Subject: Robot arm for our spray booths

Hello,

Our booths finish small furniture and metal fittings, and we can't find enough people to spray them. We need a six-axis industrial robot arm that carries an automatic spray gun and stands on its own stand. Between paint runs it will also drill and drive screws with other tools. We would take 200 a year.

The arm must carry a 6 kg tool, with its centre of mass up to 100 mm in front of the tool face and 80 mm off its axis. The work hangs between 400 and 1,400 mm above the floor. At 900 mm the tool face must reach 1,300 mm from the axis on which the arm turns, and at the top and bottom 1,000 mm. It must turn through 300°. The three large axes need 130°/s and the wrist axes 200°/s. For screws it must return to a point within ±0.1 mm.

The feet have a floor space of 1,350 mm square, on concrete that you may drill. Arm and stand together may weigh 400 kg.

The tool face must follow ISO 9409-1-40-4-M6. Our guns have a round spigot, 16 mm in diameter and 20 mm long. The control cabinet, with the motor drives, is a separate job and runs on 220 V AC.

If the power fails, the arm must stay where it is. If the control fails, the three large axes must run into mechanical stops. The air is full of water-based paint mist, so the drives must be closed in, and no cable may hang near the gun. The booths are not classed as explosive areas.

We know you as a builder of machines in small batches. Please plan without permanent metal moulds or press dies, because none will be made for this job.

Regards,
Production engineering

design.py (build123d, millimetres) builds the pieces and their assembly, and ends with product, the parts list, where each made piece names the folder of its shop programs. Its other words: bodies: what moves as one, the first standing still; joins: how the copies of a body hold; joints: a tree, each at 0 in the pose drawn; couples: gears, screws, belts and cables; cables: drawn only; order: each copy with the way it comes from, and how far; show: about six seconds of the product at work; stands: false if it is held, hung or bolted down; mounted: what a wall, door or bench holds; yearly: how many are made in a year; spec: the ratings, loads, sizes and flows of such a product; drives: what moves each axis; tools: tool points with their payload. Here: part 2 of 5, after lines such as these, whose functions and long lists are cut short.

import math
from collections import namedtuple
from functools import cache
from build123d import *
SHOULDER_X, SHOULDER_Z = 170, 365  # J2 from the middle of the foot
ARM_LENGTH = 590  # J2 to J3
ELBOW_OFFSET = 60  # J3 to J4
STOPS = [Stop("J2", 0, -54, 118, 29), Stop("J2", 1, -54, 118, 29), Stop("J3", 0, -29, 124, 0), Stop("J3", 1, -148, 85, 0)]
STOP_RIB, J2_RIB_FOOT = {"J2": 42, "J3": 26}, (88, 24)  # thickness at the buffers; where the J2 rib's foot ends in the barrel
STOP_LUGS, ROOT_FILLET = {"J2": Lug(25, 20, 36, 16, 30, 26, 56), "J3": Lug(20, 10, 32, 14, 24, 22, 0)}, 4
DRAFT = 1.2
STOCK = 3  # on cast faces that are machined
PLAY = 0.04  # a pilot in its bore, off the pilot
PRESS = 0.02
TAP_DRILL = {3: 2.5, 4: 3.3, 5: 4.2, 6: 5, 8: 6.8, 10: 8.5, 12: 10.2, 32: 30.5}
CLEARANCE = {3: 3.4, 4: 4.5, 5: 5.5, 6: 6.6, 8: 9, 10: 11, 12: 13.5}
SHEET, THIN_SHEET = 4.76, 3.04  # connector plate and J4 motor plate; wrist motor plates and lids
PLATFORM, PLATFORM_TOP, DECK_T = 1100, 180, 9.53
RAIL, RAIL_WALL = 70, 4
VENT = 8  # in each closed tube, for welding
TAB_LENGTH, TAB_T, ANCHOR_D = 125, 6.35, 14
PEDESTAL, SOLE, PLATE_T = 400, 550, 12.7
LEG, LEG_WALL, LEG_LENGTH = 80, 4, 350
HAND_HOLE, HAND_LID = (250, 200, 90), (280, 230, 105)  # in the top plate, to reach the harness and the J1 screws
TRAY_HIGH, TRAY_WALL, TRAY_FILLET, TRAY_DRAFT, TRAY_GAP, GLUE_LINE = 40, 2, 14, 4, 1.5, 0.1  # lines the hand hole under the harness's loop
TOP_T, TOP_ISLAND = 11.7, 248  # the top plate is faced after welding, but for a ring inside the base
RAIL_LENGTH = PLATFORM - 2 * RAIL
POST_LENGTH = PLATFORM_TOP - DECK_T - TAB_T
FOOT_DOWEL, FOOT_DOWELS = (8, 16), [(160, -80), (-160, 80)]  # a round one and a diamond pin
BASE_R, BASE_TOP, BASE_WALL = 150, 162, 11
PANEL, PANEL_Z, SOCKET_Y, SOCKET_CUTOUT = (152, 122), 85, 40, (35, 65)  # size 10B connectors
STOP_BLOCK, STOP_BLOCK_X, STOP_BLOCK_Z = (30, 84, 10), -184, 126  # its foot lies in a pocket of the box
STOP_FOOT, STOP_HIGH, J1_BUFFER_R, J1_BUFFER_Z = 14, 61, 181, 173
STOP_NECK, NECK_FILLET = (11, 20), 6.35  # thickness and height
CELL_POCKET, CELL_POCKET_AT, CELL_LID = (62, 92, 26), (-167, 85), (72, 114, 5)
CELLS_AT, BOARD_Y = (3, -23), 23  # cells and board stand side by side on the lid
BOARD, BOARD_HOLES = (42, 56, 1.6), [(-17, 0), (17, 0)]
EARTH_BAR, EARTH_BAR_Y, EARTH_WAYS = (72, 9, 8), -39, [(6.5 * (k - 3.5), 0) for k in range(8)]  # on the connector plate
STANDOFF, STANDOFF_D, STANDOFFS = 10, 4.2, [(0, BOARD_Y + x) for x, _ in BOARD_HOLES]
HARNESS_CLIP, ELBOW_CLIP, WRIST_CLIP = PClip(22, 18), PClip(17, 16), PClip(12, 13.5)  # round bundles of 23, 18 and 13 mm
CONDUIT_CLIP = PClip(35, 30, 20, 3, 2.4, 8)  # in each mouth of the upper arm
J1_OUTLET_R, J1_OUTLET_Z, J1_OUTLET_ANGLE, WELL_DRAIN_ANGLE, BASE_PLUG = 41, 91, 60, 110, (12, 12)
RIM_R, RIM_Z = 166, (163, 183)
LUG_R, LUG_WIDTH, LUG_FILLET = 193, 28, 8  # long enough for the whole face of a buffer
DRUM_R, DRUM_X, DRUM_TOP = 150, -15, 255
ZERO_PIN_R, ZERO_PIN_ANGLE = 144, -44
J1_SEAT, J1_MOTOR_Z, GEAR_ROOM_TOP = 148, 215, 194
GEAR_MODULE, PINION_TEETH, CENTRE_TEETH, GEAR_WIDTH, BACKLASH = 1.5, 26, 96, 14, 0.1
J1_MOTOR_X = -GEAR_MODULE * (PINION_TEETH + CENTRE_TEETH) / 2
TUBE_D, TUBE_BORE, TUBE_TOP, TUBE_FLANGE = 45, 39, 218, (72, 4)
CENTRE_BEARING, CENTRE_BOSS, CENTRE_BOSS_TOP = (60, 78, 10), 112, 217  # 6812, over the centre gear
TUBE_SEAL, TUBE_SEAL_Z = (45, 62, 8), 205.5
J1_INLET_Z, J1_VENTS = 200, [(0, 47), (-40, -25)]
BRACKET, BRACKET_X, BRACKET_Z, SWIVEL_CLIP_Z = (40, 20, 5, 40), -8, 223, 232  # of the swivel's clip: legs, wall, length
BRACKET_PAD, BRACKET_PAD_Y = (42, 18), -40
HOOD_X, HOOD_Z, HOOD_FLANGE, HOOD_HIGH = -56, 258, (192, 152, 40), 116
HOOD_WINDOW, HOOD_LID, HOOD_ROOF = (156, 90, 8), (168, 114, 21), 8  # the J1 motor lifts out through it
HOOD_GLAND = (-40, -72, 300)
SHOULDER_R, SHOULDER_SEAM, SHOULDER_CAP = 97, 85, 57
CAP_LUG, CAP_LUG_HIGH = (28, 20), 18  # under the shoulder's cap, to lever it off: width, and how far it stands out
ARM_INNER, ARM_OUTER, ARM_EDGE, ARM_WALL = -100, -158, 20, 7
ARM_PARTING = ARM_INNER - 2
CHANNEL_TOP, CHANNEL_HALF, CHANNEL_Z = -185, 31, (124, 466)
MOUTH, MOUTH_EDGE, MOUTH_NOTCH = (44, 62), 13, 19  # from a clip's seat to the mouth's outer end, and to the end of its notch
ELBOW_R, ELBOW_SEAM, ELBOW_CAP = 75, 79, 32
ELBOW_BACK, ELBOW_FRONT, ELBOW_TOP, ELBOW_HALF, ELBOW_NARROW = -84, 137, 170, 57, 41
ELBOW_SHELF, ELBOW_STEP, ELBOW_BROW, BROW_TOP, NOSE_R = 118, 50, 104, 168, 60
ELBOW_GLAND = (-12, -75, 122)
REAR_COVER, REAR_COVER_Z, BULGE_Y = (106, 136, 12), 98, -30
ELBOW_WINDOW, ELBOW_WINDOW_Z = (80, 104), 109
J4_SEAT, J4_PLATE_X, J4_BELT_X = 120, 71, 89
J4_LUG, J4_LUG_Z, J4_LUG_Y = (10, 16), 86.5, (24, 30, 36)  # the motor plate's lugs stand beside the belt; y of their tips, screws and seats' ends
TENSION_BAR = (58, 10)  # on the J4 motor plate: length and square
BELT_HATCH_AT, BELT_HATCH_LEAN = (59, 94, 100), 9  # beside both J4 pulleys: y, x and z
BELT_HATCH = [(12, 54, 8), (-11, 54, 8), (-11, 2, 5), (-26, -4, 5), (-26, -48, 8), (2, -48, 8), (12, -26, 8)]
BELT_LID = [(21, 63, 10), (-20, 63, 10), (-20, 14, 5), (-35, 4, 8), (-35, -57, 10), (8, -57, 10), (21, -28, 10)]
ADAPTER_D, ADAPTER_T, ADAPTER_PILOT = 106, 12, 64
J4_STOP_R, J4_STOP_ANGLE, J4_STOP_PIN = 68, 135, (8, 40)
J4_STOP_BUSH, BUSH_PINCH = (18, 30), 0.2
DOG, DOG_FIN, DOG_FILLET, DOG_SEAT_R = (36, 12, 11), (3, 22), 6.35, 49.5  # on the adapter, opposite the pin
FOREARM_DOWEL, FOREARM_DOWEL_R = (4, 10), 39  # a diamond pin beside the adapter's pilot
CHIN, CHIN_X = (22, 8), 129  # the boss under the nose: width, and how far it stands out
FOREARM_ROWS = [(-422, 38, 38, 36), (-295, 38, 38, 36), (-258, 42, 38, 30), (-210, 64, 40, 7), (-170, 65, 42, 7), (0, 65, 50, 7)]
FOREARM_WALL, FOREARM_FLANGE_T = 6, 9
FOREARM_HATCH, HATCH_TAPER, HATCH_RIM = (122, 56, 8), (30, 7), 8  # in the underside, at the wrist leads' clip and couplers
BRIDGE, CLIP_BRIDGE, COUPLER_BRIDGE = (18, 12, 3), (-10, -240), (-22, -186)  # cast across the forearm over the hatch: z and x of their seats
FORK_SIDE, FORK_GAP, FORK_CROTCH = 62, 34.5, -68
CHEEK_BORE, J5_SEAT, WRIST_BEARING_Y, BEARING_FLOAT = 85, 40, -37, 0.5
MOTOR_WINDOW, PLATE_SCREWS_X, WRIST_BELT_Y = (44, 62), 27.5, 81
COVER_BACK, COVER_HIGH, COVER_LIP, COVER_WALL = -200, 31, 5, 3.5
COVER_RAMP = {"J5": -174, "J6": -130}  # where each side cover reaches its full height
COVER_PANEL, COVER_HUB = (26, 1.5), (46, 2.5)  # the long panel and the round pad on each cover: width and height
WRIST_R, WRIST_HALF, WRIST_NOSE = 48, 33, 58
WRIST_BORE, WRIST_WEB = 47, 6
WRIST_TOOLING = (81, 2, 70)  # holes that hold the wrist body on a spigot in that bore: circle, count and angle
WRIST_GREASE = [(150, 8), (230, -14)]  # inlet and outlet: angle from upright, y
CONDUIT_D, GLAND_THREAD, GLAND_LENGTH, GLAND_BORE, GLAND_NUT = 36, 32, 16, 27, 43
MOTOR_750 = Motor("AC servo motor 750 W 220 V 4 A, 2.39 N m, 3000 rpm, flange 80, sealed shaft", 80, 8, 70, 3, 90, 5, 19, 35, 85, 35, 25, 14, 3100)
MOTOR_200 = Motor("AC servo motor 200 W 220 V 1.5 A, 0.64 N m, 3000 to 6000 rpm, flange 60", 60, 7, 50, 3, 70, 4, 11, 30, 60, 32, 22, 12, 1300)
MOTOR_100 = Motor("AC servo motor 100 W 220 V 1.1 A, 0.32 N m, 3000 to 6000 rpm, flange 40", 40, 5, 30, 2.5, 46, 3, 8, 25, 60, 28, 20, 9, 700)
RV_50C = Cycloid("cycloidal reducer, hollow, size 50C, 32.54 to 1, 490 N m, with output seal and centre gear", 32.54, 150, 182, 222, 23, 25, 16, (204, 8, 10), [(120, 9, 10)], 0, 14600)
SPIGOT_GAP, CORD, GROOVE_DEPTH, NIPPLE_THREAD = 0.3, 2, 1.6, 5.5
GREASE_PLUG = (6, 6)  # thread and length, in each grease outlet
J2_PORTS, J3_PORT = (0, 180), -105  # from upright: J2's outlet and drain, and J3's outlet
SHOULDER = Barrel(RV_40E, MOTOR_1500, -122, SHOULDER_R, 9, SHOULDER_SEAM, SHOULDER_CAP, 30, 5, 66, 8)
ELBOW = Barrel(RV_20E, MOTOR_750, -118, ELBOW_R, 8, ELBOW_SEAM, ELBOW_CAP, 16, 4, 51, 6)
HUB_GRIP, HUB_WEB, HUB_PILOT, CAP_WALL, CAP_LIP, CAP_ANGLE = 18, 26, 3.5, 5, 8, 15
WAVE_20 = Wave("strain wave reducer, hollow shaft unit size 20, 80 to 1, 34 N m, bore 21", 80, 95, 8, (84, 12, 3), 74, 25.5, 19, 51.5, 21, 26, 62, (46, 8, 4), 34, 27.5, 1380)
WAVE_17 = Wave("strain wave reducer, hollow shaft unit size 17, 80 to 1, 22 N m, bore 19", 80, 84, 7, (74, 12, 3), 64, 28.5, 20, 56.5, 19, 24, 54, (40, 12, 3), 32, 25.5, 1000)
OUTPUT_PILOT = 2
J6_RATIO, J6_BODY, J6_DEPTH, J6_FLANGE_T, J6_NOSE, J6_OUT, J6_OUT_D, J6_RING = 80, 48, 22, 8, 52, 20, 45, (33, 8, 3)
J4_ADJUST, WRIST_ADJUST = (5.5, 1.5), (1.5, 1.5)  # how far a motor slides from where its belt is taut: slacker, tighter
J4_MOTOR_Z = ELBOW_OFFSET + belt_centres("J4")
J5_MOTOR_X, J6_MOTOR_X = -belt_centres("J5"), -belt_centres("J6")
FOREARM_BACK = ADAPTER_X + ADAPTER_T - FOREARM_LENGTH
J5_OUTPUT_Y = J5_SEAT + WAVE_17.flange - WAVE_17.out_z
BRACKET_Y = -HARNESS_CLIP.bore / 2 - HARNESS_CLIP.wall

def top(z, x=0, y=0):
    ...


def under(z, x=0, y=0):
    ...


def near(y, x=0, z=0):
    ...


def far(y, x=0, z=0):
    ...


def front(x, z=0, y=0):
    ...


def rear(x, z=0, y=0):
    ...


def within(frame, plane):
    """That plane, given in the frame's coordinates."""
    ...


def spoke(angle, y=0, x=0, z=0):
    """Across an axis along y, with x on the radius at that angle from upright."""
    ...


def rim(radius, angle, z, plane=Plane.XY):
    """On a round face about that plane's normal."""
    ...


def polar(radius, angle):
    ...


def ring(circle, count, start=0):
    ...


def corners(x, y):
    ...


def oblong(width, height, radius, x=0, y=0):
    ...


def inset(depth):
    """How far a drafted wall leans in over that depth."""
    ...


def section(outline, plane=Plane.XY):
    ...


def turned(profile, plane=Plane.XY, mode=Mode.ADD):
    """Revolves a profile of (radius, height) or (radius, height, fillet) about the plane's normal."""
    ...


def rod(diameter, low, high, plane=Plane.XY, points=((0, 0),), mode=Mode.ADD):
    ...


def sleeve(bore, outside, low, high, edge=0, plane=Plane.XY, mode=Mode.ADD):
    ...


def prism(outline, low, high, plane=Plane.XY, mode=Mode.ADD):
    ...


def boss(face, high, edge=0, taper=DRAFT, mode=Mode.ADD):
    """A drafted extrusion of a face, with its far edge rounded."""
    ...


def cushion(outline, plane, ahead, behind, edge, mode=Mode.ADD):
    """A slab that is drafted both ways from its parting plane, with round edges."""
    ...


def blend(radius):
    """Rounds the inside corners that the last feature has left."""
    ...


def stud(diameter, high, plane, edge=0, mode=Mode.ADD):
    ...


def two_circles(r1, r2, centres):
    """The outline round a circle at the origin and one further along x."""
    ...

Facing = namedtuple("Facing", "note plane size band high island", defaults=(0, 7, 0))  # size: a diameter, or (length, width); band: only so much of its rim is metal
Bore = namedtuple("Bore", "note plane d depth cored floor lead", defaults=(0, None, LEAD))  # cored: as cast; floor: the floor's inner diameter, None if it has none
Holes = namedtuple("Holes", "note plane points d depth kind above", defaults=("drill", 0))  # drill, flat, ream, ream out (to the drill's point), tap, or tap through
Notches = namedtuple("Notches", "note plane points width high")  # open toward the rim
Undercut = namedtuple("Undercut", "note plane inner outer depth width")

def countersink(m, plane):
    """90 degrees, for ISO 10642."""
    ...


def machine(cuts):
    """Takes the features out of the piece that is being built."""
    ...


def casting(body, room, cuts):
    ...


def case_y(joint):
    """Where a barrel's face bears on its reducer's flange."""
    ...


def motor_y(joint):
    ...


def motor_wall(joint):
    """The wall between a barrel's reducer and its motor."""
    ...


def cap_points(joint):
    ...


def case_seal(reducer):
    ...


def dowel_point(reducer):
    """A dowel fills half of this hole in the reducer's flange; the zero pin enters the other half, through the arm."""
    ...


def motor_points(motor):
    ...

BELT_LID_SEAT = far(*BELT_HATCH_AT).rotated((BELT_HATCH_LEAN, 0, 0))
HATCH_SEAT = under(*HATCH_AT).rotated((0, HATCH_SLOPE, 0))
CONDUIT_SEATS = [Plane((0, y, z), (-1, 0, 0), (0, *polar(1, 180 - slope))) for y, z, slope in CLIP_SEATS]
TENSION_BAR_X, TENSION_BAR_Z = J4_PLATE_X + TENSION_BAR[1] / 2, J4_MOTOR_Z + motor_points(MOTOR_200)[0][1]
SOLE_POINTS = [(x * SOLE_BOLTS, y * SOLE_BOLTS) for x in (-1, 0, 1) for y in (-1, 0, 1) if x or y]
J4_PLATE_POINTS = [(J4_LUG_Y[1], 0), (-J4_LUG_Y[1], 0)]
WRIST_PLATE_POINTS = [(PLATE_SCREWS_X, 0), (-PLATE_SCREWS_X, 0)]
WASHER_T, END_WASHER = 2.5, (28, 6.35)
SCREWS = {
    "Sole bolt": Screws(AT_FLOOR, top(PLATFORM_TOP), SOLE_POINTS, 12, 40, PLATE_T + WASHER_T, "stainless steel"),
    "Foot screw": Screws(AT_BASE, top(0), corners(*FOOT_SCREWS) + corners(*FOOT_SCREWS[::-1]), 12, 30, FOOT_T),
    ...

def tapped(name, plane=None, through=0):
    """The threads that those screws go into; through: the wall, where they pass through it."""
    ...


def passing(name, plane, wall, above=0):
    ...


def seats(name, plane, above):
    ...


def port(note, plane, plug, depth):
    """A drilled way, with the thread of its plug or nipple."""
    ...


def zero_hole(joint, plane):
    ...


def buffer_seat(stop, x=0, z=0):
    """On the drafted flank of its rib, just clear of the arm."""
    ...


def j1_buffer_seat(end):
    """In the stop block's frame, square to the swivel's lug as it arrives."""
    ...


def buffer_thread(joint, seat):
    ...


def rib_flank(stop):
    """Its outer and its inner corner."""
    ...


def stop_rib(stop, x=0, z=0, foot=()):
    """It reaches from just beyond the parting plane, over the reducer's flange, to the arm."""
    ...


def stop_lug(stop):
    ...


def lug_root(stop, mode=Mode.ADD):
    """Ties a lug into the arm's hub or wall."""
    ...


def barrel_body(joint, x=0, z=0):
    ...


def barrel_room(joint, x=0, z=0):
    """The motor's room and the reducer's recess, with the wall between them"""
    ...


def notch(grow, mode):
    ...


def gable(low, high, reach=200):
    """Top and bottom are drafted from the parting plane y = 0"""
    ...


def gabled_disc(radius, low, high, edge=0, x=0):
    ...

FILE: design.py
@cache
def swivel_body():
    with BuildPart() as drum:
        gabled_disc(DRUM_R - 1, RIM_Z[0] + 4, DRUM_TOP, 14, DRUM_X)
        notch(0, Mode.SUBTRACT)
    length, width, corner = HOOD_FLANGE
    with BuildPart() as pad:  # of the hood
        outline = oblong(length, width, corner, HOOD_X)
        prism([(HOOD_X + length / 2 + 0.8, 0), *outline[:2], (HOOD_X - length / 2 - 0.8, 0), *outline[2:]], DRUM_TOP - 12, HOOD_Z + 10)
        gable(DRUM_TOP - 20, HOOD_Z + STOCK + 1)
    with BuildPart() as lug_fillets:
        root, end = LUG_WIDTH / 2, LUG_WIDTH / 2 + 2 * LUG_FILLET
        half = [(LUG_R - 5, root - 0.2), (math.sqrt(RIM_R ** 2 - root ** 2), root, LUG_FILLET), (math.sqrt(RIM_R ** 2 - end ** 2) - 0.5, end), (BASE_R + 4, end)]
        prism(half + [(u, -v, *radius) for u, v, *radius in half[::-1]], RIM_Z[0] - 5, RIM_Z[1])
        gable(RIM_Z[0] - 3.8, RIM_Z[1] - 0.2)
    with BuildPart() as swivel:
        gabled_disc(RIM_R, RIM_Z[0] - STOCK - 2.5, RIM_Z[1] + 2, 6)
        gabled_disc(128, J1_SEAT - STOCK - 2, RIM_Z[0] + 6)
        add(drum.part)
        blend(4)
        cushion([(BASE_R + 4, RIM_Z[0] - 4, 4), (LUG_R, RIM_Z[0] - 4, 4), (LUG_R, RIM_Z[1], 4), (BASE_R + 4, RIM_Z[1], 4)], near(0), LUG_WIDTH / 2, LUG_WIDTH / 2, 2)
        add(lug_fillets.part)
        cushion([(48, 228, 12), (110, 228, 12), (165, 315, 12), (82, 385, 12)], near(0), 66, 78, 8)  # neck
        barrel_body(SHOULDER, SHOULDER_X, SHOULDER_Z)
        blend(10)
        stop_rib(STOPS[0], SHOULDER_X, SHOULDER_Z, [(*J2_RIB_FOOT, 4), (J2_RIB_FOOT[0] - 4, J2_RIB_FOOT[1] - 12, 4)])
        add(pad.part)
    return swivel.part


@cache
def swivel_room():
    """Gear room, cable room, neck and barrel"""
    recess, floor = RV_50C.body / 2 - STOCK, J1_SEAT + RV_50C.spigot - STOCK
    gears, roof = GEAR_MODULE * CENTRE_TEETH / 2 + 5, GEAR_ROOM_TOP + 14
    with BuildPart() as room:
        turned([(0, RIM_Z[1] + 1), (DRUM_R - 10, RIM_Z[1] + 1, 6), (DRUM_R - 11, DRUM_TOP - 13, 8), (0, DRUM_TOP - 10)], top(0, DRUM_X))
        notch(9, Mode.SUBTRACT)
        turned([(0, RIM_Z[0]), (gears + 14, RIM_Z[0]), (gears + 12, roof, 8), (CENTRE_BOSS / 2 + 2, roof, 3), (CENTRE_BOSS / 2, CENTRE_BOSS_TOP, 2), (0, CENTRE_BOSS_TOP)], mode=Mode.SUBTRACT)
        prism(oblong(130, 94, 8, J1_MOTOR_X - 24), RIM_Z[0], J1_MOTOR_Z - 2, mode=Mode.SUBTRACT)
        prism(oblong(MOTOR_750.square + 10, MOTOR_750.square + 10, 12, J1_MOTOR_X), RIM_Z[0], J1_MOTOR_Z + STOCK, mode=Mode.SUBTRACT)
        prism(oblong(*BRACKET_PAD, 6, BRACKET_X, BRACKET_PAD_Y), RIM_Z[0], BRACKET_Z + STOCK, mode=Mode.SUBTRACT)
        prism(oblong(HOOD_FLANGE[0] - 30, HOOD_FLANGE[1] - 36, 22, HOOD_X), J1_MOTOR_Z + 10, HOOD_Z + 10)
        rod(TUBE_SEAL[1] + 5, J1_MOTOR_Z + 10, HOOD_Z + 10)
        prism([(58, 222, 6), (100, 222, 6), (140, 312, 6), (90, 350, 6)], -68, 26, near(0))
        barrel_room(SHOULDER, SHOULDER_X, SHOULDER_Z)
        turned([(0, J1_SEAT - 12), (recess, J1_SEAT - 12), (recess, floor, 3), (gears, floor), (gears, GEAR_ROOM_TOP, 4), (TUBE_D / 2 + 2, GEAR_ROOM_TOP), (TUBE_D / 2 + 2, TUBE_TOP + 5), (0, TUBE_TOP + 5)])
    return room.part


def barrel_cuts(name, joint, x=0, z=0):
    """Seats and threads for a barrel's reducer, motor and cap"""
    reducer, motor = joint.reducer, joint.motor
    face, seat, mouth_face = near(case_y(joint), x, z), far(motor_y(joint), x, z), far(joint.seam, x, z)
    wall = motor_wall(joint)
    return [
        Facing("seat of the reducer", face, 2 * joint.radius + 2, 24, reducer.flange + 2),
        Bore("bore of the reducer", face, reducer.body, reducer.spigot + SPIGOT_GAP, reducer.body - 2 * STOCK - 6, motor.pilot - 8),
        tapped(f"{name} case screw", face),
        Holes("dowel of the reducer", face, dowel_point(reducer), joint.pin - PRESS, reducer.flange / 2, "ream"),
        Facing("seat of the cap", mouth_face, 2 * joint.radius + 6, 24, 4),
        Facing("seat of the motor", seat, (motor.square + 2, motor.square + 2), 25, 4),
        Bore("pilot of the motor", seat, motor.pilot, wall + 1, motor.pilot - 2 * STOCK),
        tapped(f"{name} motor screw", seat, wall),
        tapped(f"{name} cap screw", mouth_face)]


def grease_outlet(joint, angle, x=0, z=0):
    """Down the wall between reducer and motor, and across to the rim of the grease room, just inside its O-ring"""
    wall, size = motor_wall(joint), TAP_DRILL[GREASE_PLUG[0]]
    radius = (case_seal(joint.reducer) - size) / 2 - 2
    way_down = port("grease outlet", rim(joint.radius + 1, 0, motor_y(joint) - wall / 2, spoke(angle, 0, x, z)), GREASE_PLUG, joint.radius + 1 - radius)
    return [*way_down, Holes("way to the grease outlet", near(motor_y(joint) - wall, x, z), [polar(radius, 90 - angle)], size, wall / 2)]


def lifting_thread(y):
    """In the top of the J2 rib, for the two eye bolts that lift the folded robot"""
    out, lean = polar(1, math.copysign(DRAFT, y))
    seat = within(spoke(STOPS[0].angle, y, SHOULDER_X, SHOULDER_Z), Plane((rib_flank(STOPS[0])[0][0] - inset(y), 0, 0), (0, 1, 0), (out, 0, lean)))
    return Holes("M12 for an eye bolt", seat, [(0, 0)], 12, 22, "tap")


J1_VENT_WAYS = Holes("vents for the first filling, plugged, not shown", top(CENTRE_BOSS_TOP), J1_VENTS, GREASE_PLUG[0], CENTRE_BOSS_TOP - GEAR_ROOM_TOP + 2, "tap through")
J1_INLET = port("J1 grease inlet, not shown", rear(DRUM_X - DRUM_R + 1, J1_INLET_Z), GREASE_PLUG, 50)
J2_OUTLET, J2_DRAIN = (grease_outlet(SHOULDER, angle, SHOULDER_X, SHOULDER_Z) for angle in J2_PORTS)
J3_OUTLET = grease_outlet(ELBOW, J3_PORT)
KEY_WAY = Holes("way of the key to the swivel's clip, plugged, not shown", far(DRUM_R - 1, -HARNESS_CLIP.reach, SWIVEL_CLIP_Z), [(0, 0)], BASE_PLUG[0], 14, "tap through")
SWIVEL_HOLES = [*J1_INLET, *J2_OUTLET, *J2_DRAIN, KEY_WAY, *(buffer_thread("J2", buffer_seat(stop, SHOULDER_X, SHOULDER_Z)) for stop in STOPS[:2]), lifting_thread(-62), lifting_thread(-6)]
SWIVEL_CUTS = [
    Facing("underside of the rim", under(RIM_Z[0]), 2 * LUG_R + 4, 70, 22, 252),
    Facing("seat of the J1 reducer", under(J1_SEAT), 262, 45, 9),
    Bore("bore of the J1 reducer", under(J1_SEAT), RV_50C.body, RV_50C.spigot + SPIGOT_GAP, RV_50C.body - 2 * STOCK - 6, 150),
    tapped("J1 case screw"),
    Holes("zero pin of J1", under(RIM_Z[0]), [polar(ZERO_PIN_R, -ZERO_PIN_ANGLE)], 5, RIM_Z[1] - RIM_Z[0] + 3, "ream"),
    Facing("seat of the hood", top(HOOD_Z, HOOD_X), (HOOD_FLANGE[0] + 4, HOOD_FLANGE[1] + 4), 36, 5),
    tapped("Hood screw", through=HOOD_Z - DRUM_TOP + 13),
    Facing("seat of the J1 motor", top(J1_MOTOR_Z, J1_MOTOR_X), (MOTOR_750.square + 2, MOTOR_750.square + 2), 0, 4),
    Bore("room of the pinion", top(J1_MOTOR_Z, J1_MOTOR_X), 48, J1_MOTOR_Z - J1_SEAT - RV_50C.spigot - 4, 0, 0, 0),
    Bore("pilot of the J1 motor", top(J1_MOTOR_Z, J1_MOTOR_X), MOTOR_750.pilot, 4, 48, 48),
    tapped("J1 motor screw"),
    Facing("seat of the clip's bracket, not shown", top(BRACKET_Z, BRACKET_X, BRACKET_PAD_Y), (BRACKET_PAD[0] + 6, BRACKET_PAD[1] + 4), 0, 4),
    Bore("seat of the centre gear's bearing, not shown", under(GEAR_ROOM_TOP), CENTRE_BEARING[1], CENTRE_BEARING[2] + BEARING_FLOAT, TUBE_D + 4, TUBE_D + 4),
    Bore("shoulder of that bearing, not shown", under(TUBE_SEAL_Z - 1), CENTRE_BEARING[1] - 5, 1, TUBE_D + 4, TUBE_D + 4, 0),
    Bore("seat of the tube's seal, not shown", under(TUBE_SEAL_Z), *TUBE_SEAL[1:], TUBE_D + 4, TUBE_D + 4),
    tapped("Bracket screw"),
    J1_VENT_WAYS,
    *barrel_cuts("J2", SHOULDER, SHOULDER_X, SHOULDER_Z),
]


def make_swivel():
    return casting(swivel_body(), swivel_room(), SWIVEL_CUTS + SWIVEL_HOLES)


@cache
def hood_body():
    """From the middle of its joint face"""
    length, width, corner = HOOD_FLANGE
    x, y, z = HOOD_GLAND[0] - HOOD_X, HOOD_GLAND[1], HOOD_GLAND[2] - HOOD_Z
    with BuildPart() as hood:
        boss(section(oblong(length, width, corner), top(-STOCK)), STOCK + CAP_LIP + 1, 2, taper=2)
        boss(section(oblong(length - 14, width - 28, corner - 14), top(2)), HOOD_HIGH + STOCK - 2, 4)
        blend(2)
        boss(section(oblong(52, 30, 5, x, y + 15 - STOCK - 1), top(2)), z + 24, 3)
    return hood.part


@cache
def hood_room():
    length, width, corner = HOOD_FLANGE
    with BuildPart() as room:
        boss(section(oblong(length - 24, width - 38, corner - 19), top(-STOCK - 1)), HOOD_HIGH + STOCK + 1 - HOOD_ROOF, 2)
        boss(section(oblong(*HOOD_WINDOW), top(HOOD_HIGH - HOOD_ROOF - 1)), HOOD_ROOF + 16)
    return room.part


HOOD_CUTS = [
    Facing("joint face", under(0), (HOOD_FLANGE[0] + 10, HOOD_FLANGE[1] + 10)),
    seats("Hood screw", top(CAP_LIP), 2),
    passing("Hood screw", top(CAP_LIP), CAP_LIP),
    Facing("top, for the lid", top(HOOD_HIGH), (HOOD_FLANGE[0] - 8, HOOD_FLANGE[1] - 22)),
    tapped("Hood lid screw", top(HOOD_HIGH), HOOD_ROOF),
    Facing("seat of the conduit fitting", near(HOOD_GLAND[1], HOOD_GLAND[0] - HOOD_X, HOOD_GLAND[2] - HOOD_Z - 3), (58, 58), 0, 5),
    Holes("M32 x 1.5 for the conduit fitting", near(HOOD_GLAND[1], HOOD_GLAND[0] - HOOD_X, HOOD_GLAND[2] - HOOD_Z), [(0, 0)], GLAND_THREAD, 20, "tap through"),
]


def make_hood():
    return casting(hood_body(), hood_room(), HOOD_CUTS)


def cap_body(joint):
    """From the middle of its joint face."""
    r, lean = joint.radius - 0.6, 0.06 * joint.cap
    with BuildPart() as cap:
        turned([(0, -STOCK), (r, -STOCK), (r - lean, joint.cap, joint.cap_edge), (0, joint.cap)])
        if joint is SHOULDER:
            boss(section(oblong(CAP_LUG[0], 2 * CAP_LUG[1], 8, 0, joint.radius), top(-STOCK)), STOCK + CAP_LUG_HIGH, 4, taper=4)
    return cap.part


def cap_room(joint):
    r, lean = joint.radius - 0.6, 0.06 * joint.cap
    with BuildPart() as room:
        turned([(0, -STOCK - 1), (r - 7, -STOCK - 1), (r - CAP_WALL - lean - 1, joint.cap - CAP_WALL, joint.cap_edge - CAP_WALL), (0, joint.cap - CAP_WALL)])
        for x, y in cap_points(joint):
            turned([(0, -STOCK - 2), (joint.cap_screw + 5.5, -STOCK - 2), (joint.cap_screw + 7.5, joint.cap), (0, joint.cap)], top(0, x, y), Mode.SUBTRACT)
    return room.part


def cap_cuts(name, joint):
    lug = CAP_LUG[1] * (joint is SHOULDER)
    return [Facing("joint face", under(0), 2 * (joint.radius + lug) + 6, 26 + lug),
            Notches("recesses of the screws", top(CAP_LIP), cap_points(joint), 11.113, joint.cap),
            passing(f"{name} cap screw", top(CAP_LIP), CAP_LIP)]


def make_shoulder_cap():
    return casting(cap_body(SHOULDER), cap_room(SHOULDER), cap_cuts("J2", SHOULDER))


def make_elbow_cap():
    return casting(cap_body(ELBOW), cap_room(ELBOW), cap_cuts("J3", ELBOW))


# ---------------------------------------------------------------- upper arm

HUBS = ((SHOULDER, 0), (ELBOW, ARM_LENGTH))


@cache
def arm_body():
    low, high = CHANNEL_Z
    along = Plane((0, ARM_PARTING, 0), (0, 0, 1), (0, -1, 0))
    foot, spread, ramp = ARM_OUTER + 10, CHANNEL_HALF + 24, 48
    with BuildPart() as channel:
        prism([(spread, foot), (CHANNEL_HALF, CHANNEL_TOP), (-CHANNEL_HALF, CHANNEL_TOP), (-spread, foot)], low - ramp, high + ramp)
        prism([(foot, low - ramp), (CHANNEL_TOP, low), (CHANNEL_TOP, high), (foot, high + ramp)], -spread, spread, front(0), Mode.INTERSECT)
        fillet([e for e in channel.edges() if e.center().Y < foot - 1], 10)
    with BuildPart() as arm:
        boss(along * Face(two_circles(SHOULDER_R, ELBOW_R, ARM_LENGTH)), ARM_PARTING - ARM_OUTER, ARM_EDGE)
        add(channel.part)
        blend(10)
        for stop in STOPS:
            lug_root(stop)
            if stop is STOPS[1]:  # the one that stands clear of the hub
                fillet([e for e in arm.edges(Select.NEW) if e.center().Y < ARM_PARTING - 1], ROOT_FILLET)
            stop_lug(stop)
        for joint, z in HUBS:
            stud(2 * joint.radius - 1, STOCK + 2, far(ARM_PARTING, 0, z))
            recess, deep = joint.reducer.body / 2, joint.output_y + STOCK + 2
            turned([(0, deep), (recess - 1, deep, 3), (recess, ARM_INNER + 10), (0, ARM_INNER + 10)], far(0, 0, z), Mode.SUBTRACT)
            floor = joint.output_y - HUB_WEB
            turned([(0, floor), (joint.dish - 2, floor, 4), (joint.dish + 4, ARM_OUTER - 8), (0, ARM_OUTER - 8)], far(0, 0, z), Mode.SUBTRACT)
    return arm.part


def mouth(seat, grow=0):
    """The outline of a mouth of the channel, with a notch at the rear for its clip's screw."""
    z, way_in = seat.origin.Z, math.copysign(1, seat.z_dir.Z)
    half, notch_x = MOUTH[0] / 2 + grow, CONDUIT_CLIP.reach + CONDUIT_CLIP.wide / 2 + 2 + grow
    outer, middle, inner = (z + way_in * k for k in (-MOUTH_EDGE - grow, MOUTH_NOTCH + grow, MOUTH[1] - MOUTH_EDGE + grow))
    return [(half, outer, 12), (half, inner, 18), (-half, inner, 18), (-half, middle, 4), (-notch_x, middle, 10), (-notch_x, outer, 10)]


@cache
def arm_room():
    """The conduit's channel and the box section under it"""
    low, high = SHOULDER_R + 5, ARM_LENGTH - ELBOW_R - 8
    wide = [SHOULDER_R + (ELBOW_R - SHOULDER_R) * z / ARM_LENGTH - ARM_WALL - 1 for z in (low, high)]
    with BuildPart() as room:
        prism([(wide[0], low), (wide[1], high), (-wide[1], high), (-wide[0], low)], ARM_WALL - ARM_PARTING, -ARM_OUTER - ARM_WALL, near(0))
        fillet([e for e in room.edges() if e.length > ARM_LENGTH / 2], 13)
        roof, side = CHANNEL_TOP + ARM_WALL, CHANNEL_HALF - 4
        prism([(side + 14, ARM_OUTER + 14), (side - 2, roof, 6), (2 - side, roof, 6), (-side - 14, ARM_OUTER + 14)], CHANNEL_Z[0] + 1, CHANNEL_Z[1] - 1)
        for seat in CONDUIT_SEATS:
            prism(mouth(seat), -ARM_OUTER - 16, 4 - CHANNEL_TOP, near(0))
            prism(oblong(MOUTH[0] + CONDUIT_CLIP.reach, 2 * MOUTH_NOTCH - 2, 0, CONDUIT_CLIP.reach / 2 - 3), -22, 0, seat, Mode.SUBTRACT)  # seat of the clip
        for stop in STOPS:
            lug_root(stop, Mode.SUBTRACT)
    return room.part


def hub_cuts(name, joint, z):
    reducer, face, dish, deep = joint.reducer, far(ARM_INNER, 0, z), near(joint.output_y - HUB_WEB, 0, z), ARM_INNER - joint.output_y
    return [
        Facing(f"hub of {name}", face, 2 * joint.radius + 2, 22, 4),
        Bore(f"room of the {name} reducer, not shown", face, reducer.body + 3, deep - HUB_PILOT, reducer.body - 8, reducer.output - 30, 0),
        Bore(f"pilot of the {name} output, not shown", face.offset(HUB_PILOT - deep), reducer.output, HUB_PILOT, reducer.output, 0),
        Holes(f"zero pin of {name}, not shown", face, dowel_point(reducer), joint.pin, ARM_INNER - ARM_OUTER - 2, "ream"),
        seats(f"{name} hub screw", dish.offset(HUB_GRIP - HUB_WEB), HUB_WEB - HUB_GRIP + 2),
        passing(f"{name} hub screw", dish.offset(HUB_GRIP - HUB_WEB), HUB_GRIP),
        Holes("seat of the grease nipple", dish.offset(-8), [(0, 0)], 18, 0, "flat", 9),
        Holes("way of the grease", dish.offset(-8), [(0, 0)], 6, HUB_WEB - 6, "tap through")]


ARM_CUTS = hub_cuts("J2", SHOULDER, 0) + hub_cuts("J3", ELBOW, ARM_LENGTH)
ARM_HOLES = [Holes("M8 for an eye bolt, not shown", rim(ELBOW_R - 0.6, -15, 0, spoke(0, ELBOW.output_y - HUB_WEB / 2, 0, ARM_LENGTH)), [(0, 0)], 8, 16, "tap"),
             tapped("Lower conduit clip screw"), tapped("Upper conduit clip screw")]


def make_upper_arm():
    return casting(arm_body(), arm_room(), ARM_CUTS + ARM_HOLES)


# ---------------------------------------------------------------- elbow

@cache
def elbow_body():
    x, y, z = ELBOW_GLAND
    with BuildPart() as pad_of_lid:
        boss(-section(BELT_LID, far(ELBOW_SEAM, *BELT_HATCH_AT[1:])), ELBOW_SEAM - ELBOW_NARROW + 6, taper=-2)
        split(bisect_by=BELT_LID_SEAT, keep=Keep.BOTTOM)
    with BuildPart() as elbow:
        barrel_body(ELBOW)
        cushion([(ELBOW_BACK - STOCK - 1, 14, 14), (ELBOW_FRONT - 9, 6, 14), (ELBOW_FRONT - 11, ELBOW_SHELF, 14), (ELBOW_STEP + 6, ELBOW_SHELF, 6), (ELBOW_STEP, ELBOW_TOP, 14), (ELBOW_BACK - STOCK - 1, ELBOW_TOP, 14)],
                near(0), ELBOW_HALF, ELBOW_HALF, 10)
        blend(6)
        cushion([(0, 0, 12), (48, -52, 12), (ELBOW_FRONT - 12, 4, 12), (ELBOW_FRONT - 2, ELBOW_SHELF - 18, 20), (ELBOW_BROW, BROW_TOP, 12), (0, BROW_TOP, 12)],
                near(0), ELBOW_NARROW, ELBOW_NARROW, 7)
        blend(5)
        turned([(0, 60), (NOSE_R - 8, 60), (NOSE_R, 100, 40), (NOSE_R, ELBOW_FRONT + STOCK), (0, ELBOW_FRONT + STOCK + 3)], front(0, ELBOW_OFFSET))
        blend(6)
        stud(60, -y + STOCK - ELBOW_NARROW, near(-ELBOW_NARROW, x, z), 5)
        blend(6)
        stud(9, -case_y(ELBOW) - ELBOW_NARROW - 2, near(-ELBOW_NARROW, *polar(ELBOW_R, 32)), 2)  # rib
        for stop in STOPS[2:]:
            stop_rib(stop)
        cushion(oblong(22, 50, 5, STOPS[2].radius - 4, 25), spoke(STOPS[2].angle), 10, -y - 3, 3)  # ties the upper one to the conduit's boss
        (across, up), pad = polar(J4_STOP_R, J4_STOP_ANGLE), J4_STOP_BUSH[0] / 2 + 5
        boss(section(oblong(54, 2 * pad, 12, ELBOW_FRONT - 21, ELBOW_OFFSET + up), near(0)), pad - across, 10)  # shoulder of the J4 stop pin
        cushion(oblong(30, 20, 5, CHIN_X - 2, ELBOW_OFFSET - NOSE_R - CHIN[1] + 10), near(0), CHIN[0] / 2, CHIN[0] / 2, 4)
        blend(3)
        add(pad_of_lid.part)
    return elbow.part


@cache
def elbow_room():
    """Room of the J4 motor, its belt and the harness"""
    x, y, z = ELBOW_GLAND
    ceiling, ahead = ELBOW_TOP - 7, J4_BELT_X + 12
    with BuildPart() as room:
        cushion([(ELBOW_BACK + 14, 24, 8), (ahead - 2, 24, 8), (ahead - 2, ELBOW_SHELF - 9, 8), (ELBOW_STEP - 4, ELBOW_SHELF - 9, 10), (ELBOW_STEP - 8, ceiling, 8), (ELBOW_BACK + 14, ceiling, 8)], near(0), ELBOW_HALF - 8, ELBOW_HALF - 8, 3)
        cushion([(0, 28, 6), (ahead + 6, 28, 6), (ahead + 6, ELBOW_SHELF + 22, 6), (ahead - 1, ceiling - 1, 8), (0, ceiling - 1, 6)], near(0), ELBOW_NARROW - 7, ELBOW_NARROW - 7, 3)
        rod(2 * ELBOW_R - 8, -ELBOW_HALF, motor_y(ELBOW) + STOCK + 2, far(0), mode=Mode.SUBTRACT)
        prism(BELT_HATCH, ELBOW_NARROW - 10 - BELT_HATCH_AT[0], 12, far(*BELT_HATCH_AT))
        (deep, high), (tip, _, end) = J4_LUG, J4_LUG_Y
        for side in (1, -1):  # lugs of the motor plate
            prism(oblong(ELBOW_HALF - tip, high, 5, side * (ELBOW_HALF + tip) / 2), J4_PLATE_X + 2, J4_PLATE_X + deep, front(0, J4_LUG_Z), Mode.SUBTRACT)
            prism(oblong(end - tip, high, 5, side * (end + tip) / 2), J4_PLATE_X - STOCK, J4_PLATE_X + 2, front(0, J4_LUG_Z), Mode.SUBTRACT)
        barrel_room(ELBOW)
        prism(oblong(*ELBOW_WINDOW, 10), 60, 12 - ELBOW_BACK, rear(0, ELBOW_WINDOW_Z))
        seat, bore, counter = J4_SEAT + STOCK, WAVE_20.body / 2 - STOCK, WAVE_20.od / 2 - STOCK
        turned([(0, J4_BELT_X), (bore, J4_BELT_X), (bore, seat), (counter, seat), (counter, ELBOW_FRONT + 12), (0, ELBOW_FRONT + 12)], front(0, ELBOW_OFFSET))
        turned([(0, ELBOW_NARROW), (24, ELBOW_NARROW), (24, ELBOW_HALF - 6), (15, -y - 14), (0, -y - 14)], near(0, x, z))
    return room.part


ELBOW_CUTS = [
    *barrel_cuts("J3", ELBOW),
    Facing("seat of the conduit fitting", near(ELBOW_GLAND[1], *ELBOW_GLAND[::2]), 66, 33, 4),
    Holes("M32 x 1.5 for the conduit fitting", near(ELBOW_GLAND[1], *ELBOW_GLAND[::2]), [(0, 0)], GLAND_THREAD, 19, "tap through"),
    Facing("nose", front(ELBOW_FRONT, ELBOW_OFFSET), 2 * J4_STOP_R + 44, 46, 7),
    Bore("room of the J4 reducer, not shown", front(ELBOW_FRONT, ELBOW_OFFSET), WAVE_20.od + 1, ELBOW_FRONT - J4_SEAT, WAVE_20.od - 2 * STOCK, WAVE_20.body - 8),
    Bore("bore of the J4 reducer, not shown", front(J4_SEAT, ELBOW_OFFSET), WAVE_20.body, WAVE_20.depth + 3, WAVE_20.body - 2 * STOCK, WAVE_20.body - 8),
    tapped("J4 case screw"),
    Holes("bush of the J4 stop pin", front(ELBOW_FRONT, ELBOW_OFFSET), [polar(J4_STOP_R, J4_STOP_ANGLE)], *J4_STOP_BUSH, "flat"),
    Facing("seat of the rear cover", rear(ELBOW_BACK, (ELBOW_TOP + 10) / 2), (2 * ELBOW_HALF + 10, ELBOW_TOP + 6), 0, 6),
    tapped("Rear cover screw"),
    Facing("seat of the J4 motor plate, not shown", rear(J4_PLATE_X, J4_LUG_Z), (2 * J4_LUG_Y[2] + 6, J4_LUG[1] + 6), 0, 4),
    tapped("Elbow clip screw", through=14),
]
ELBOW_HOLES = [*J3_OUTLET, *(buffer_thread("J3", buffer_seat(stop)) for stop in STOPS[2:]), zero_hole("J4", under(ELBOW_OFFSET - NOSE_R - CHIN[1], CHIN_X)),
               tapped("J4 plate screw", through=J4_LUG[0]), tapped("Belt lid screw")]
TENSION_HOLE = passing("Tension screw", SCREWS["Tension screw"].plane, 7)


def make_elbow():
    with BuildPart() as elbow:
        add(casting(elbow_body(), elbow_room(), [*ELBOW_CUTS, *ELBOW_HOLES, TENSION_HOLE]))
        countersink(5, TENSION_HOLE.plane)
    return elbow.part


@cache
def rear_cover_body():
    """From the middle of its joint face; the bulge takes the clip and the turn of the leads."""
    with BuildPart() as cover:
        boss(section(oblong(*REAR_COVER), top(-STOCK)), STOCK + COVER_LIP + 1, 2, taper=2)
        boss(section(oblong(84, 62, 16, 0, BULGE_Y), top(2)), 32, 8, taper=3)
        blend(2)
    return cover.part


def rear_cover_room():
    with BuildPart() as room:
        boss(section(oblong(74, 52, 12, 0, BULGE_Y), top(-STOCK - 1)), 33, 5, taper=3)
    return room.part


REAR_COVER_CUTS = [
    Facing("joint face", under(0), (REAR_COVER[0] + 10, REAR_COVER[1] + 10)),
    seats("Rear cover screw", top(COVER_LIP), 4),
    passing("Rear cover screw", top(COVER_LIP), COVER_LIP),
]


def make_rear_cover():
    return casting(rear_cover_body(), rear_cover_room(), REAR_COVER_CUTS)


# ---------------------------------------------------------------- forearm and wrist

def forearm_row(x):
    """Half width, half height and corner radius at x: the rows, with their bends eased over 30 mm."""
    def straight(at):
        at = min(max(at, FOREARM_ROWS[0][0]), FOREARM_ROWS[-1][0])
        a, b = next((a, b) for a, b in zip(FOREARM_ROWS, FOREARM_ROWS[1:]) if at <= b[0])
        return [u + (v - u) * (at - a[0]) / (b[0] - a[0]) for u, v in zip(a[1:], b[1:])]
    ease = min(15, -x)
    return [sum(values) / 5 for values in zip(*(straight(x + ease * k / 2) for k in range(-2, 3)))]

def forearm_section(x, wall=0):
    wide, high, corner = forearm_row(x)
    side = wall + max(0, wide - FORK_SIDE + 3) * bool(wall)
    wide, high, corner = wide - side, high - wall, max(corner - wall, 5)
    crown = wide - inset(high)
    return section([(wide, 0), (crown, high, corner), (-crown, high, corner), (-wide, 0), (-crown, -high, corner), (crown, -high, corner)], front(x))


def forearm_stations(first, last):
    count = round((last - first) / 18)
    return [first + (last - first) * k / count for k in range(count + 1)]


def hatch_outline(grow=0):
    """The forearm's hatch narrows toward the tube."""
    (long, wide, corner), (run, fall) = FOREARM_HATCH, HATCH_TAPER
    half = [(long / 2 + grow, wide / 2 + grow, corner + grow), (run - long / 2, wide / 2 + grow, corner + grow), (-long / 2 - grow, wide / 2 - fall + grow, corner + grow)]
    return half + [(u, -v, radius) for u, v, radius in half[::-1]]


@cache
def forearm_body():
    _, wide, high, corner = FOREARM_ROWS[-1]
    crown, tube, face = wide - inset(high), FOREARM_ROWS[0][2], FOREARM_BACK + FOREARM_FLANGE_T
    with BuildPart() as forearm:
        loft([forearm_section(x) for x in forearm_stations(FOREARM_ROWS[0][0], 0)])
        revolve(section([(wide, 0), (crown, high, corner), (-crown, high, corner), (-wide, 0)], front(0)), Axis.Y, 180)
        turned([(0, FOREARM_BACK - STOCK - 2), (ADAPTER_D / 2, FOREARM_BACK - STOCK), (ADAPTER_D / 2, face, 2), (tube + 3, face + 1), (tube - 3, face + 12), (0, face + 12)], front(0))
        blend(6)
        gap = section(oblong(-2 * FORK_CROTCH, 2 * FORK_GAP, 5))
        for half in (gap, -gap):
            boss(half, high + 5, taper=-DRAFT, mode=Mode.SUBTRACT)
        boss(section(hatch_outline(HATCH_RIM + 2), HATCH_SEAT.offset(-14)), 14, taper=6)  # pad of the lid
    return forearm.part


@cache
def forearm_room():
    """Bore of the tube, room, hatch and windows of the two motors, and the cheeks' cores"""
    bore = CHEEK_BORE / 2 - STOCK
    with BuildPart() as room:
        loft([forearm_section(x, FOREARM_WALL) for x in forearm_stations(FOREARM_BACK + 30, FORK_CROTCH - 8)])
        rod(ADAPTER_PILOT - 2 * STOCK, FOREARM_BACK - 12, FOREARM_BACK + 40, front(0))
        prism(hatch_outline(), -16, 0.5, HATCH_SEAT)
        for z, x in (CLIP_BRIDGE, COUPLER_BRIDGE):
            prism(oblong(*BRIDGE, x, z + BRIDGE[1] / 2), -FORK_SIDE, FORK_SIDE, near(0), Mode.SUBTRACT)
        for x in (J5_MOTOR_X, J6_MOTOR_X):
            prism(oblong(*MOTOR_WINDOW, 4, x), -FORK_SIDE - 10, FORK_SIDE + 10, near(0))
        neck = WAVE_17.body / 2 - STOCK
        turned([(0, -FORK_SIDE - 10), (bore - 2, -FORK_SIDE - 10), (bore - 2, -FORK_GAP + 4), (neck, -FORK_GAP + 4), (neck, J5_SEAT + STOCK), (bore, J5_SEAT + STOCK), (bore, FORK_SIDE + 10), (0, FORK_SIDE + 10)], far(0))
    return room.part


FOREARM_CUTS = [
    Facing("J5 side", far(FORK_SIDE, -90), (300, 116), 0, 5),
    Bore("room of the J5 reducer, not shown", far(FORK_SIDE), CHEEK_BORE, FORK_SIDE - J5_SEAT, CHEEK_BORE - 2 * STOCK, WAVE_17.body - 8),
    Bore("bore of the J5 reducer, not shown", far(J5_SEAT), WAVE_17.body, J5_SEAT - FORK_GAP + 1, WAVE_17.body - 2 * STOCK),
    tapped("J5 case screw", through=J5_SEAT - FORK_GAP),
    tapped("J5 plate screw", through=10),
    tapped("J5 cover screw"),
    Facing("J6 side", near(-FORK_SIDE, -90), (300, 116), 0, 5),
    Bore("seat of the wrist bearing, not shown", near(-FORK_SIDE), CHEEK_BORE + PLAY / 2, FORK_SIDE + WRIST_BEARING_Y + BEARING_FLOAT, CHEEK_BORE - 2 * STOCK - 4, CHEEK_BORE - 12),
    Bore("shoulder of the wrist bearing, not shown", near(WRIST_BEARING_Y), CHEEK_BORE - 5, -WRIST_BEARING_Y - FORK_GAP + 1, CHEEK_BORE - 2 * STOCK - 4, None, 0),
    tapped("J6 plate screw", through=10),
    tapped("J6 cover screw"),
    Facing("flange", rear(FOREARM_BACK), ADAPTER_D + 6, 30),
    Bore("pilot of the adapter, not shown", rear(FOREARM_BACK), ADAPTER_PILOT, 4, ADAPTER_PILOT - 2 * STOCK, ADAPTER_PILOT - 8),
    passing("Forearm screw", rear(FOREARM_BACK), FOREARM_FLANGE_T + 0.5),
    Undercut("seat of the flange's screws", rear(FOREARM_BACK), 83, ADAPTER_D + 6, FOREARM_FLANGE_T - 1, 4),
    Holes("dowel of the adapter, not shown", rear(FOREARM_BACK), [(0, FOREARM_DOWEL_R)], FOREARM_DOWEL[0] + PRESS, FOREARM_DOWEL[1] / 2, "ream"),
]
FOREARM_HOLES = [tapped("Forearm clip screw", through=BRIDGE[1]), tapped("Coupler clip screw", through=BRIDGE[1]), tapped("Forearm lid screw", through=9), zero_hole("J5", under(-FOREARM_ROWS[-1][2], 0, J5_SEAT))]


def make_forearm():
    return casting(forearm_body(), forearm_room(), FOREARM_CUTS + FOREARM_HOLES)


def cover_outline(radius, back, half, corner, z):
    """Round about the wrist centre, and narrowing to the rear."""
    tip = radius + radius * (radius - half) / -back
    return section([(radius, tip, radius - 0.5), (back, half, corner), (back, -half, corner), (radius, -tip, radius - 0.5)], top(z))


@cache
def side_cover_body(joint):
    """From the wrist's axis on its joint face."""
    ramp, tip = COVER_RAMP[joint], FOREARM_ROWS[-1][2] - 0.5
    with BuildPart() as dome:
        loft([cover_outline(44.5, COVER_BACK + 3, 31, 18, 2), cover_outline(31.5, ramp, 21, 18, COVER_HIGH)], ruled=True)
        fillet(dome.faces().sort_by(Axis.Z)[-1].edges(), 5)
    with BuildPart() as cover:
        boss(cover_outline(tip, COVER_BACK, 38, 12, -STOCK), STOCK + COVER_LIP + 0.5, 2, taper=2)
        add(dome.part)
        blend(2)
        boss(section(oblong(-ramp - 10, COVER_PANEL[0], 10, ramp / 2 + 5), top(COVER_HIGH)), COVER_PANEL[1], 1, taper=15)
        stud(*COVER_HUB, top(COVER_HIGH), 2)
    return cover.part


def side_cover_room(joint):
    with BuildPart() as room:
        loft([cover_outline(41, COVER_BACK + (4 if joint == "J5" else 10), 28, 14, -STOCK - 1), cover_outline(28, COVER_RAMP[joint] + 2, 17.5, 15, COVER_HIGH - COVER_WALL)], ruled=True)
    return room.part


SIDE_COVER_CUTS = [
    Facing("joint face", under(0, -75), (270, 112)),
    seats("J5 cover screw", top(COVER_LIP), 3),
    passing("J5 cover screw", top(COVER_LIP), COVER_LIP),
]


def make_j5_cover():
    return casting(side_cover_body("J5"), side_cover_room("J5"), SIDE_COVER_CUTS)


def make_j6_cover():
    return casting(side_cover_body("J6"), side_cover_room("J6"), SIDE_COVER_CUTS)


@cache
def wrist_body():
    half = WRIST_HALF + STOCK
    with BuildPart() as wrist:
        turned([(0, -half), (WRIST_R - inset(half), -half), (WRIST_R, 0), (WRIST_R - inset(half), half), (0, half)], far(0))
        cushion([(10, -WRIST_HALF, 9), (WRIST_NOSE + STOCK + 6, -WRIST_HALF, 9), (WRIST_NOSE + STOCK + 6, WRIST_HALF, 9), (10, WRIST_HALF, 9)], near(0), WRIST_HALF - 0.2, WRIST_HALF - 0.2, 6)
        boss(section(oblong(20, 100, 0, WRIST_NOSE + STOCK + 10), near(0)), half, taper=-DRAFT, mode=Mode.SUBTRACT)
        boss(section(oblong(20, 100, 0, WRIST_NOSE + STOCK + 10), far(0)), half, taper=-DRAFT, mode=Mode.SUBTRACT)
    return wrist.part


WRIST_CUTS = [
    Facing("J6 side", near(-WRIST_HALF), 2 * WRIST_R + 6, 0, 4),
    Bore("seat of the trunnion, round the mitre gears, not shown", near(-WRIST_HALF), WRIST_BORE, WRIST_HALF + J5_OUTPUT_Y - WRIST_WEB, WRIST_BORE - 2 * STOCK, 0),
    tapped("Trunnion screw"),
    Holes("holes that hold the casting on the mill, not shown", near(-WRIST_HALF), ring(*WRIST_TOOLING), CLEARANCE[6], 2 * WRIST_HALF + 1),
    Facing("J5 side", far(WRIST_HALF), 2 * WRIST_R + 6, 0, 4),
    Bore("room of the J5 reducer, not shown", far(WRIST_HALF), WAVE_17.body + 2, WRIST_HALF - J5_OUTPUT_Y - OUTPUT_PILOT, 0, 0),
    Bore("pilot of the J5 output, not shown", far(J5_OUTPUT_Y + OUTPUT_PILOT), WAVE_17.out_d, OUTPUT_PILOT, WAVE_17.out_d, 0, 0),
    Holes("room of the input shaft, not shown", far(J5_OUTPUT_Y), [(0, 0)], WAVE_17.shaft + 3, 2, "flat"),
    passing("J5 output screw", far(J5_OUTPUT_Y), WRIST_WEB),
    Facing("seat of the J6 reducer", front(WRIST_NOSE), (2 * WRIST_HALF + 10, 2 * WRIST_HALF + 10), 0, 5),
    Holes("way of the mitre gear, not shown", front(WRIST_NOSE), [(0, 0)], 35, WRIST_NOSE - 12, "flat"),
    Bore("bore of the J6 reducer, not shown", front(WRIST_NOSE), J6_BODY, J6_DEPTH + SPIGOT_GAP, 35, 35),
    tapped("J6 case screw"),
]
WRIST_INLET, WRIST_OUTLET = (port("grease way, not shown", rim(WRIST_R - inset(y), angle, y, spoke(0)), GREASE_PLUG, WRIST_R - WRIST_BORE / 2 + 1) for angle, y in WRIST_GREASE)
WRIST_HOLES = [*WRIST_INLET, *WRIST_OUTLET, zero_hole("J5", under(inset(J5_OUTPUT_Y) - WRIST_R, 0, J5_OUTPUT_Y)), zero_hole("J6", under(-WRIST_HALF, WRIST_NOSE - 6))]


def make_wrist():
    return casting(wrist_body(), None, WRIST_CUTS + WRIST_HOLES)


# ---------------------------------------------------------------- cut from plate and tube

def plate(outline, thickness, *openings):
    """openings: (diameter or face, points)"""
    with BuildPart() as piece:
        with BuildSketch():
            add(section(outline))
            for shape, points in openings:
                with Locations(*points):
                    add(shape, mode=Mode.SUBTRACT) if isinstance(shape, Face) else Circle(shape / 2, mode=Mode.SUBTRACT)
        extrude(amount=thickness)
    return piece.part


def box_tube(size, wall, length, vents=()):
    with BuildPart() as tube:
        with BuildSketch():
            RectangleRounded(size, size, 2 * wall)
            RectangleRounded(size - 2 * wall, size - 2 * wall, wall, mode=Mode.SUBTRACT)
        extrude(amount=length)
        machine(vents)
    return tube.part


POSTS, LEGS = corners(*[(PLATFORM - RAIL) / 2] * 2), corners(*[(PEDESTAL - LEG) / 2] * 2)
RAIL_VENT = Holes("vent, not shown", near(-RAIL / 2, 0, RAIL_LENGTH / 2), [(0, 0)], VENT, RAIL_WALL + 1)


def make_deck():
    return plate(oblong(PLATFORM, PLATFORM, 2 * RAIL_WALL), DECK_T, (CLEARANCE[12], SOLE_POINTS))


def make_rail():
    return box_tube(RAIL, RAIL_WALL, RAIL_LENGTH, [RAIL_VENT])


def make_post():
    return box_tube(RAIL, RAIL_WALL, POST_LENGTH)


def make_foot_plate():
    """From the middle of its post."""
    return plate(oblong(RAIL, TAB_LENGTH, 2 * RAIL_WALL, 0, (TAB_LENGTH - RAIL) / 2), TAB_T, (VENT, [(0, 0)]), (ANCHOR_D, [(0, TAB_LENGTH - RAIL / 2 - 25)]))


def make_sole_plate():
    return plate(oblong(SOLE, SOLE, 6), PLATE_T, (CLEARANCE[12], SOLE_POINTS + LEGS))


def make_leg():
    return box_tube(LEG, LEG_WALL, LEG_LENGTH)


def top_plate_blank():
    return plate(oblong(PEDESTAL, PEDESTAL, 2 * LEG_WALL), PLATE_T, (section(oblong(*HAND_HOLE)), [(0, 0)]))


TOP_PLATE_CUTS = [Facing("seat of the robot", top(TOP_T), 1.42 * PEDESTAL, 90, 2, TOP_ISLAND),
                  tapped("Foot screw", top(TOP_T), TOP_T),
                  Holes("dowels of the foot, not shown", top(TOP_T), FOOT_DOWELS, FOOT_DOWEL[0] - PRESS, FOOT_DOWEL[1] / 2, "ream out"),
                  tapped("Hand lid screw", under(0), PLATE_T)]


def make_top_plate():
    with BuildPart() as piece:
        add(top_plate_blank())
        machine(TOP_PLATE_CUTS)
    return piece.part


def lid(name, outline, *more):
    s = SCREWS[name]
    return plate(outline, THIN_SHEET, (CLEARANCE[s.m], s.points), *more)


def make_hand_lid():
    """Shuts the base's cable room from below"""
    return lid("Hand lid screw", oblong(*HAND_LID))


def tray_form(wall):
    """The tray's outside, or what lies so far inside it."""
    long, wide, corner = HAND_HOLE
    less = TRAY_GAP + wall
    with BuildPart() as form:
        boss(section(oblong(long - 2 * less, wide - 2 * less, corner - less), under(TRAY_HIGH)), TRAY_HIGH - wall, TRAY_FILLET - wall, TRAY_DRAFT)
    return form.part


def make_harness_tray():
    """A smooth dish on the hand lid: the J1 loop slides in it, clear of the top plate's edge"""
    with BuildPart() as tray:
        add(tray_form(0))
        add(tray_form(TRAY_WALL), mode=Mode.SUBTRACT)
    return tray.part


def make_cell_lid():
    """The cells come out with it, and the board that they are plugged into"""
    return lid("Cell lid screw", oblong(*CELL_LID), (3, [CELLS_AT]), (STANDOFF_D, STANDOFFS))


def make_hood_lid():
    """Opens on the J1 motor while hood and harness stay in place"""
    return lid("Hood lid screw", oblong(*HOOD_LID))


def make_belt_lid():
    """Opens on both J4 pulleys, to fit the belt and gauge its tension"""
    return lid("Belt lid screw", BELT_LID)


def make_forearm_lid():
    """Opens on the wrist leads' clip and couplers"""
    return lid("Forearm lid screw", hatch_outline(HATCH_RIM))


EARTH_BAR_POINTS = [(x, EARTH_BAR_Y) for x, _ in SCREWS["Earth bar screw"].points]


def make_connector_plate():
    return plate(oblong(*PANEL, 4), SHEET, (section(oblong(*SOCKET_CUTOUT, 3)), [(SOCKET_Y, 0), (-SOCKET_Y, 0)]),
                 (CLEARANCE[5], SCREWS["Panel screw"].points), (4, SCREWS["Socket screw"].points + EARTH_BAR_POINTS))


def slot_face(m, adjust, angle):
    """It lies at that angle, pointing away from the driven pulley."""
    slacker, tighter = adjust
    with BuildSketch() as slot:
        with Locations(polar((slacker - tighter) / 2, angle)):
            SlotCenterToCenter(slacker + tighter, CLEARANCE[m], angle)
    return slot.face()


def make_j4_motor_plate():
    """From the motor's axis; it slides down in its slots to let the belt over the pulley's flange, and up to tighten it"""
    half, ear, drop = MOTOR_200.square / 2, J4_LUG_Y[2] + 1, J4_MOTOR_Z - J4_LUG_Z
    flank_line = [(ear, -drop - 9, 3), (ear, 4 - half, 3), (half, 11 - half, 3), (half, half, 3)]
    return plate(flank_line + [(-u, v, radius) for u, v, radius in flank_line[::-1]], SHEET, (MOTOR_200.pilot + 0.4, [(0, 0)]), (MOTOR_200.screw, SCREWS["J4 motor screw"].points),
                 (CLEARANCE[MOTOR_200.screw], SCREWS["Tension bar screw"].points), (slot_face(5, J4_ADJUST, 90), [(x, -drop) for x, _ in J4_PLATE_POINTS]))


TENSION_BAR_CUTS = [tapped("Tension bar screw", rear(-TENSION_BAR[1] / 2, J4_MOTOR_Z - TENSION_BAR_Z), TENSION_BAR[1]), tapped("Tension screw", top(TENSION_BAR[1] / 2), TENSION_BAR[1])]


def make_tension_bar():
    """Square bar, the nut of the J4 motor's upper screws; a screw through the elbow's roof draws it up, and holds the motor while the plate is tightened"""
    long, square = TENSION_BAR
    with BuildPart() as bar:
        Box(square, long, square)
        machine(TENSION_BAR_CUTS)
    return bar.part


def make_wrist_motor_plate():
    """From the motor's axis; it slides in its slots to tighten the belt"""
    tip, half = PLATE_SCREWS_X + 6.8, MOTOR_100.square / 2 + 1.5
    return plate([(tip, 7, 3), (20, half, 3), (-20, half, 3), (-tip, 7, 3), (-tip, -7, 3), (-20, -half, 3), (20, -half, 3), (tip, -7, 3)], THIN_SHEET,
                 (MOTOR_100.pilot + 0.4, [(0, 0)]), (MOTOR_100.screw, motor_points(MOTOR_100)), (slot_face(4, WRIST_ADJUST, 0), WRIST_PLATE_POINTS))


BRACKET_CUTS = [passing("Bracket screw", top(BRACKET[2], BRACKET_Y - BRACKET_PAD_Y).rotated((0, 0, 90)), BRACKET[2]), tapped("Swivel clip screw", rear(0, SWIVEL_CLIP_Z - BRACKET_Z, -BRACKET_X), BRACKET[2])]


def make_clip_bracket():
    """Steel angle, from its corner; it holds the swivel's clip over the cable tube"""
    foot, leg, wall, length = BRACKET
    with BuildPart() as bracket:
        prism([(0, 0), (foot, 0), (foot, wall), (wall, wall), (wall, leg), (0, leg)], -length / 2, length / 2, near(0))
        machine(BRACKET_CUTS)
    return bracket.part


def make_pinion_washer():
    """Clamps the J1 pinion against the shoulder of the motor's shaft"""
    with BuildPart() as washer:
        sleeve(CLEARANCE[6], END_WASHER[0], 0, END_WASHER[1])
        countersink(6, top(END_WASHER[1]))
    return washer.part


def make_battery_board():
    """Two cells, through a fuse and a diode each, feed a plug for each encoder"""
    return plate(oblong(*BOARD[:2], 2), BOARD[2], (3.2, BOARD_HOLES))


# ---------------------------------------------------------------- milled and turned

STOP_BLOCK_CUTS = [passing("Stop screw", under(0), STOP_FOOT)]
STOP_BLOCK_HOLES = [buffer_thread("J1", j1_buffer_seat(end)) for end in (0, 1)]


def make_stop_block():
    """A wedge on a neck that bends; the swivel's lug meets one of its two buffers past each end of J1's range"""
    (wide, long, _), (thick, high) = STOP_BLOCK, STOP_NECK
    with BuildPart() as block:
        prism(oblong(*STOP_BLOCK), 0, STOP_HIGH)
        for side in (1, -1):
            prism(oblong(long, high, NECK_FILLET, side * (long + thick) / 2), -wide, wide, front(0, STOP_FOOT + high / 2), Mode.SUBTRACT)
        for thread in STOP_BLOCK_HOLES:
            flank_plane = Plane((*tuple(thread.plane.origin)[:2], STOP_FOOT + high / 2), (0, 0, 1), thread.plane.z_dir)
            prism(oblong(STOP_HIGH, STOP_BLOCK[1], 0, STOP_HIGH / 2), 0, STOP_BLOCK[1], flank_plane, Mode.SUBTRACT)
        machine(STOP_BLOCK_CUTS + STOP_BLOCK_HOLES)
    return block.part


DOG_HOLES = passing("Dog screw", top(DOG[2]), DOG[2])
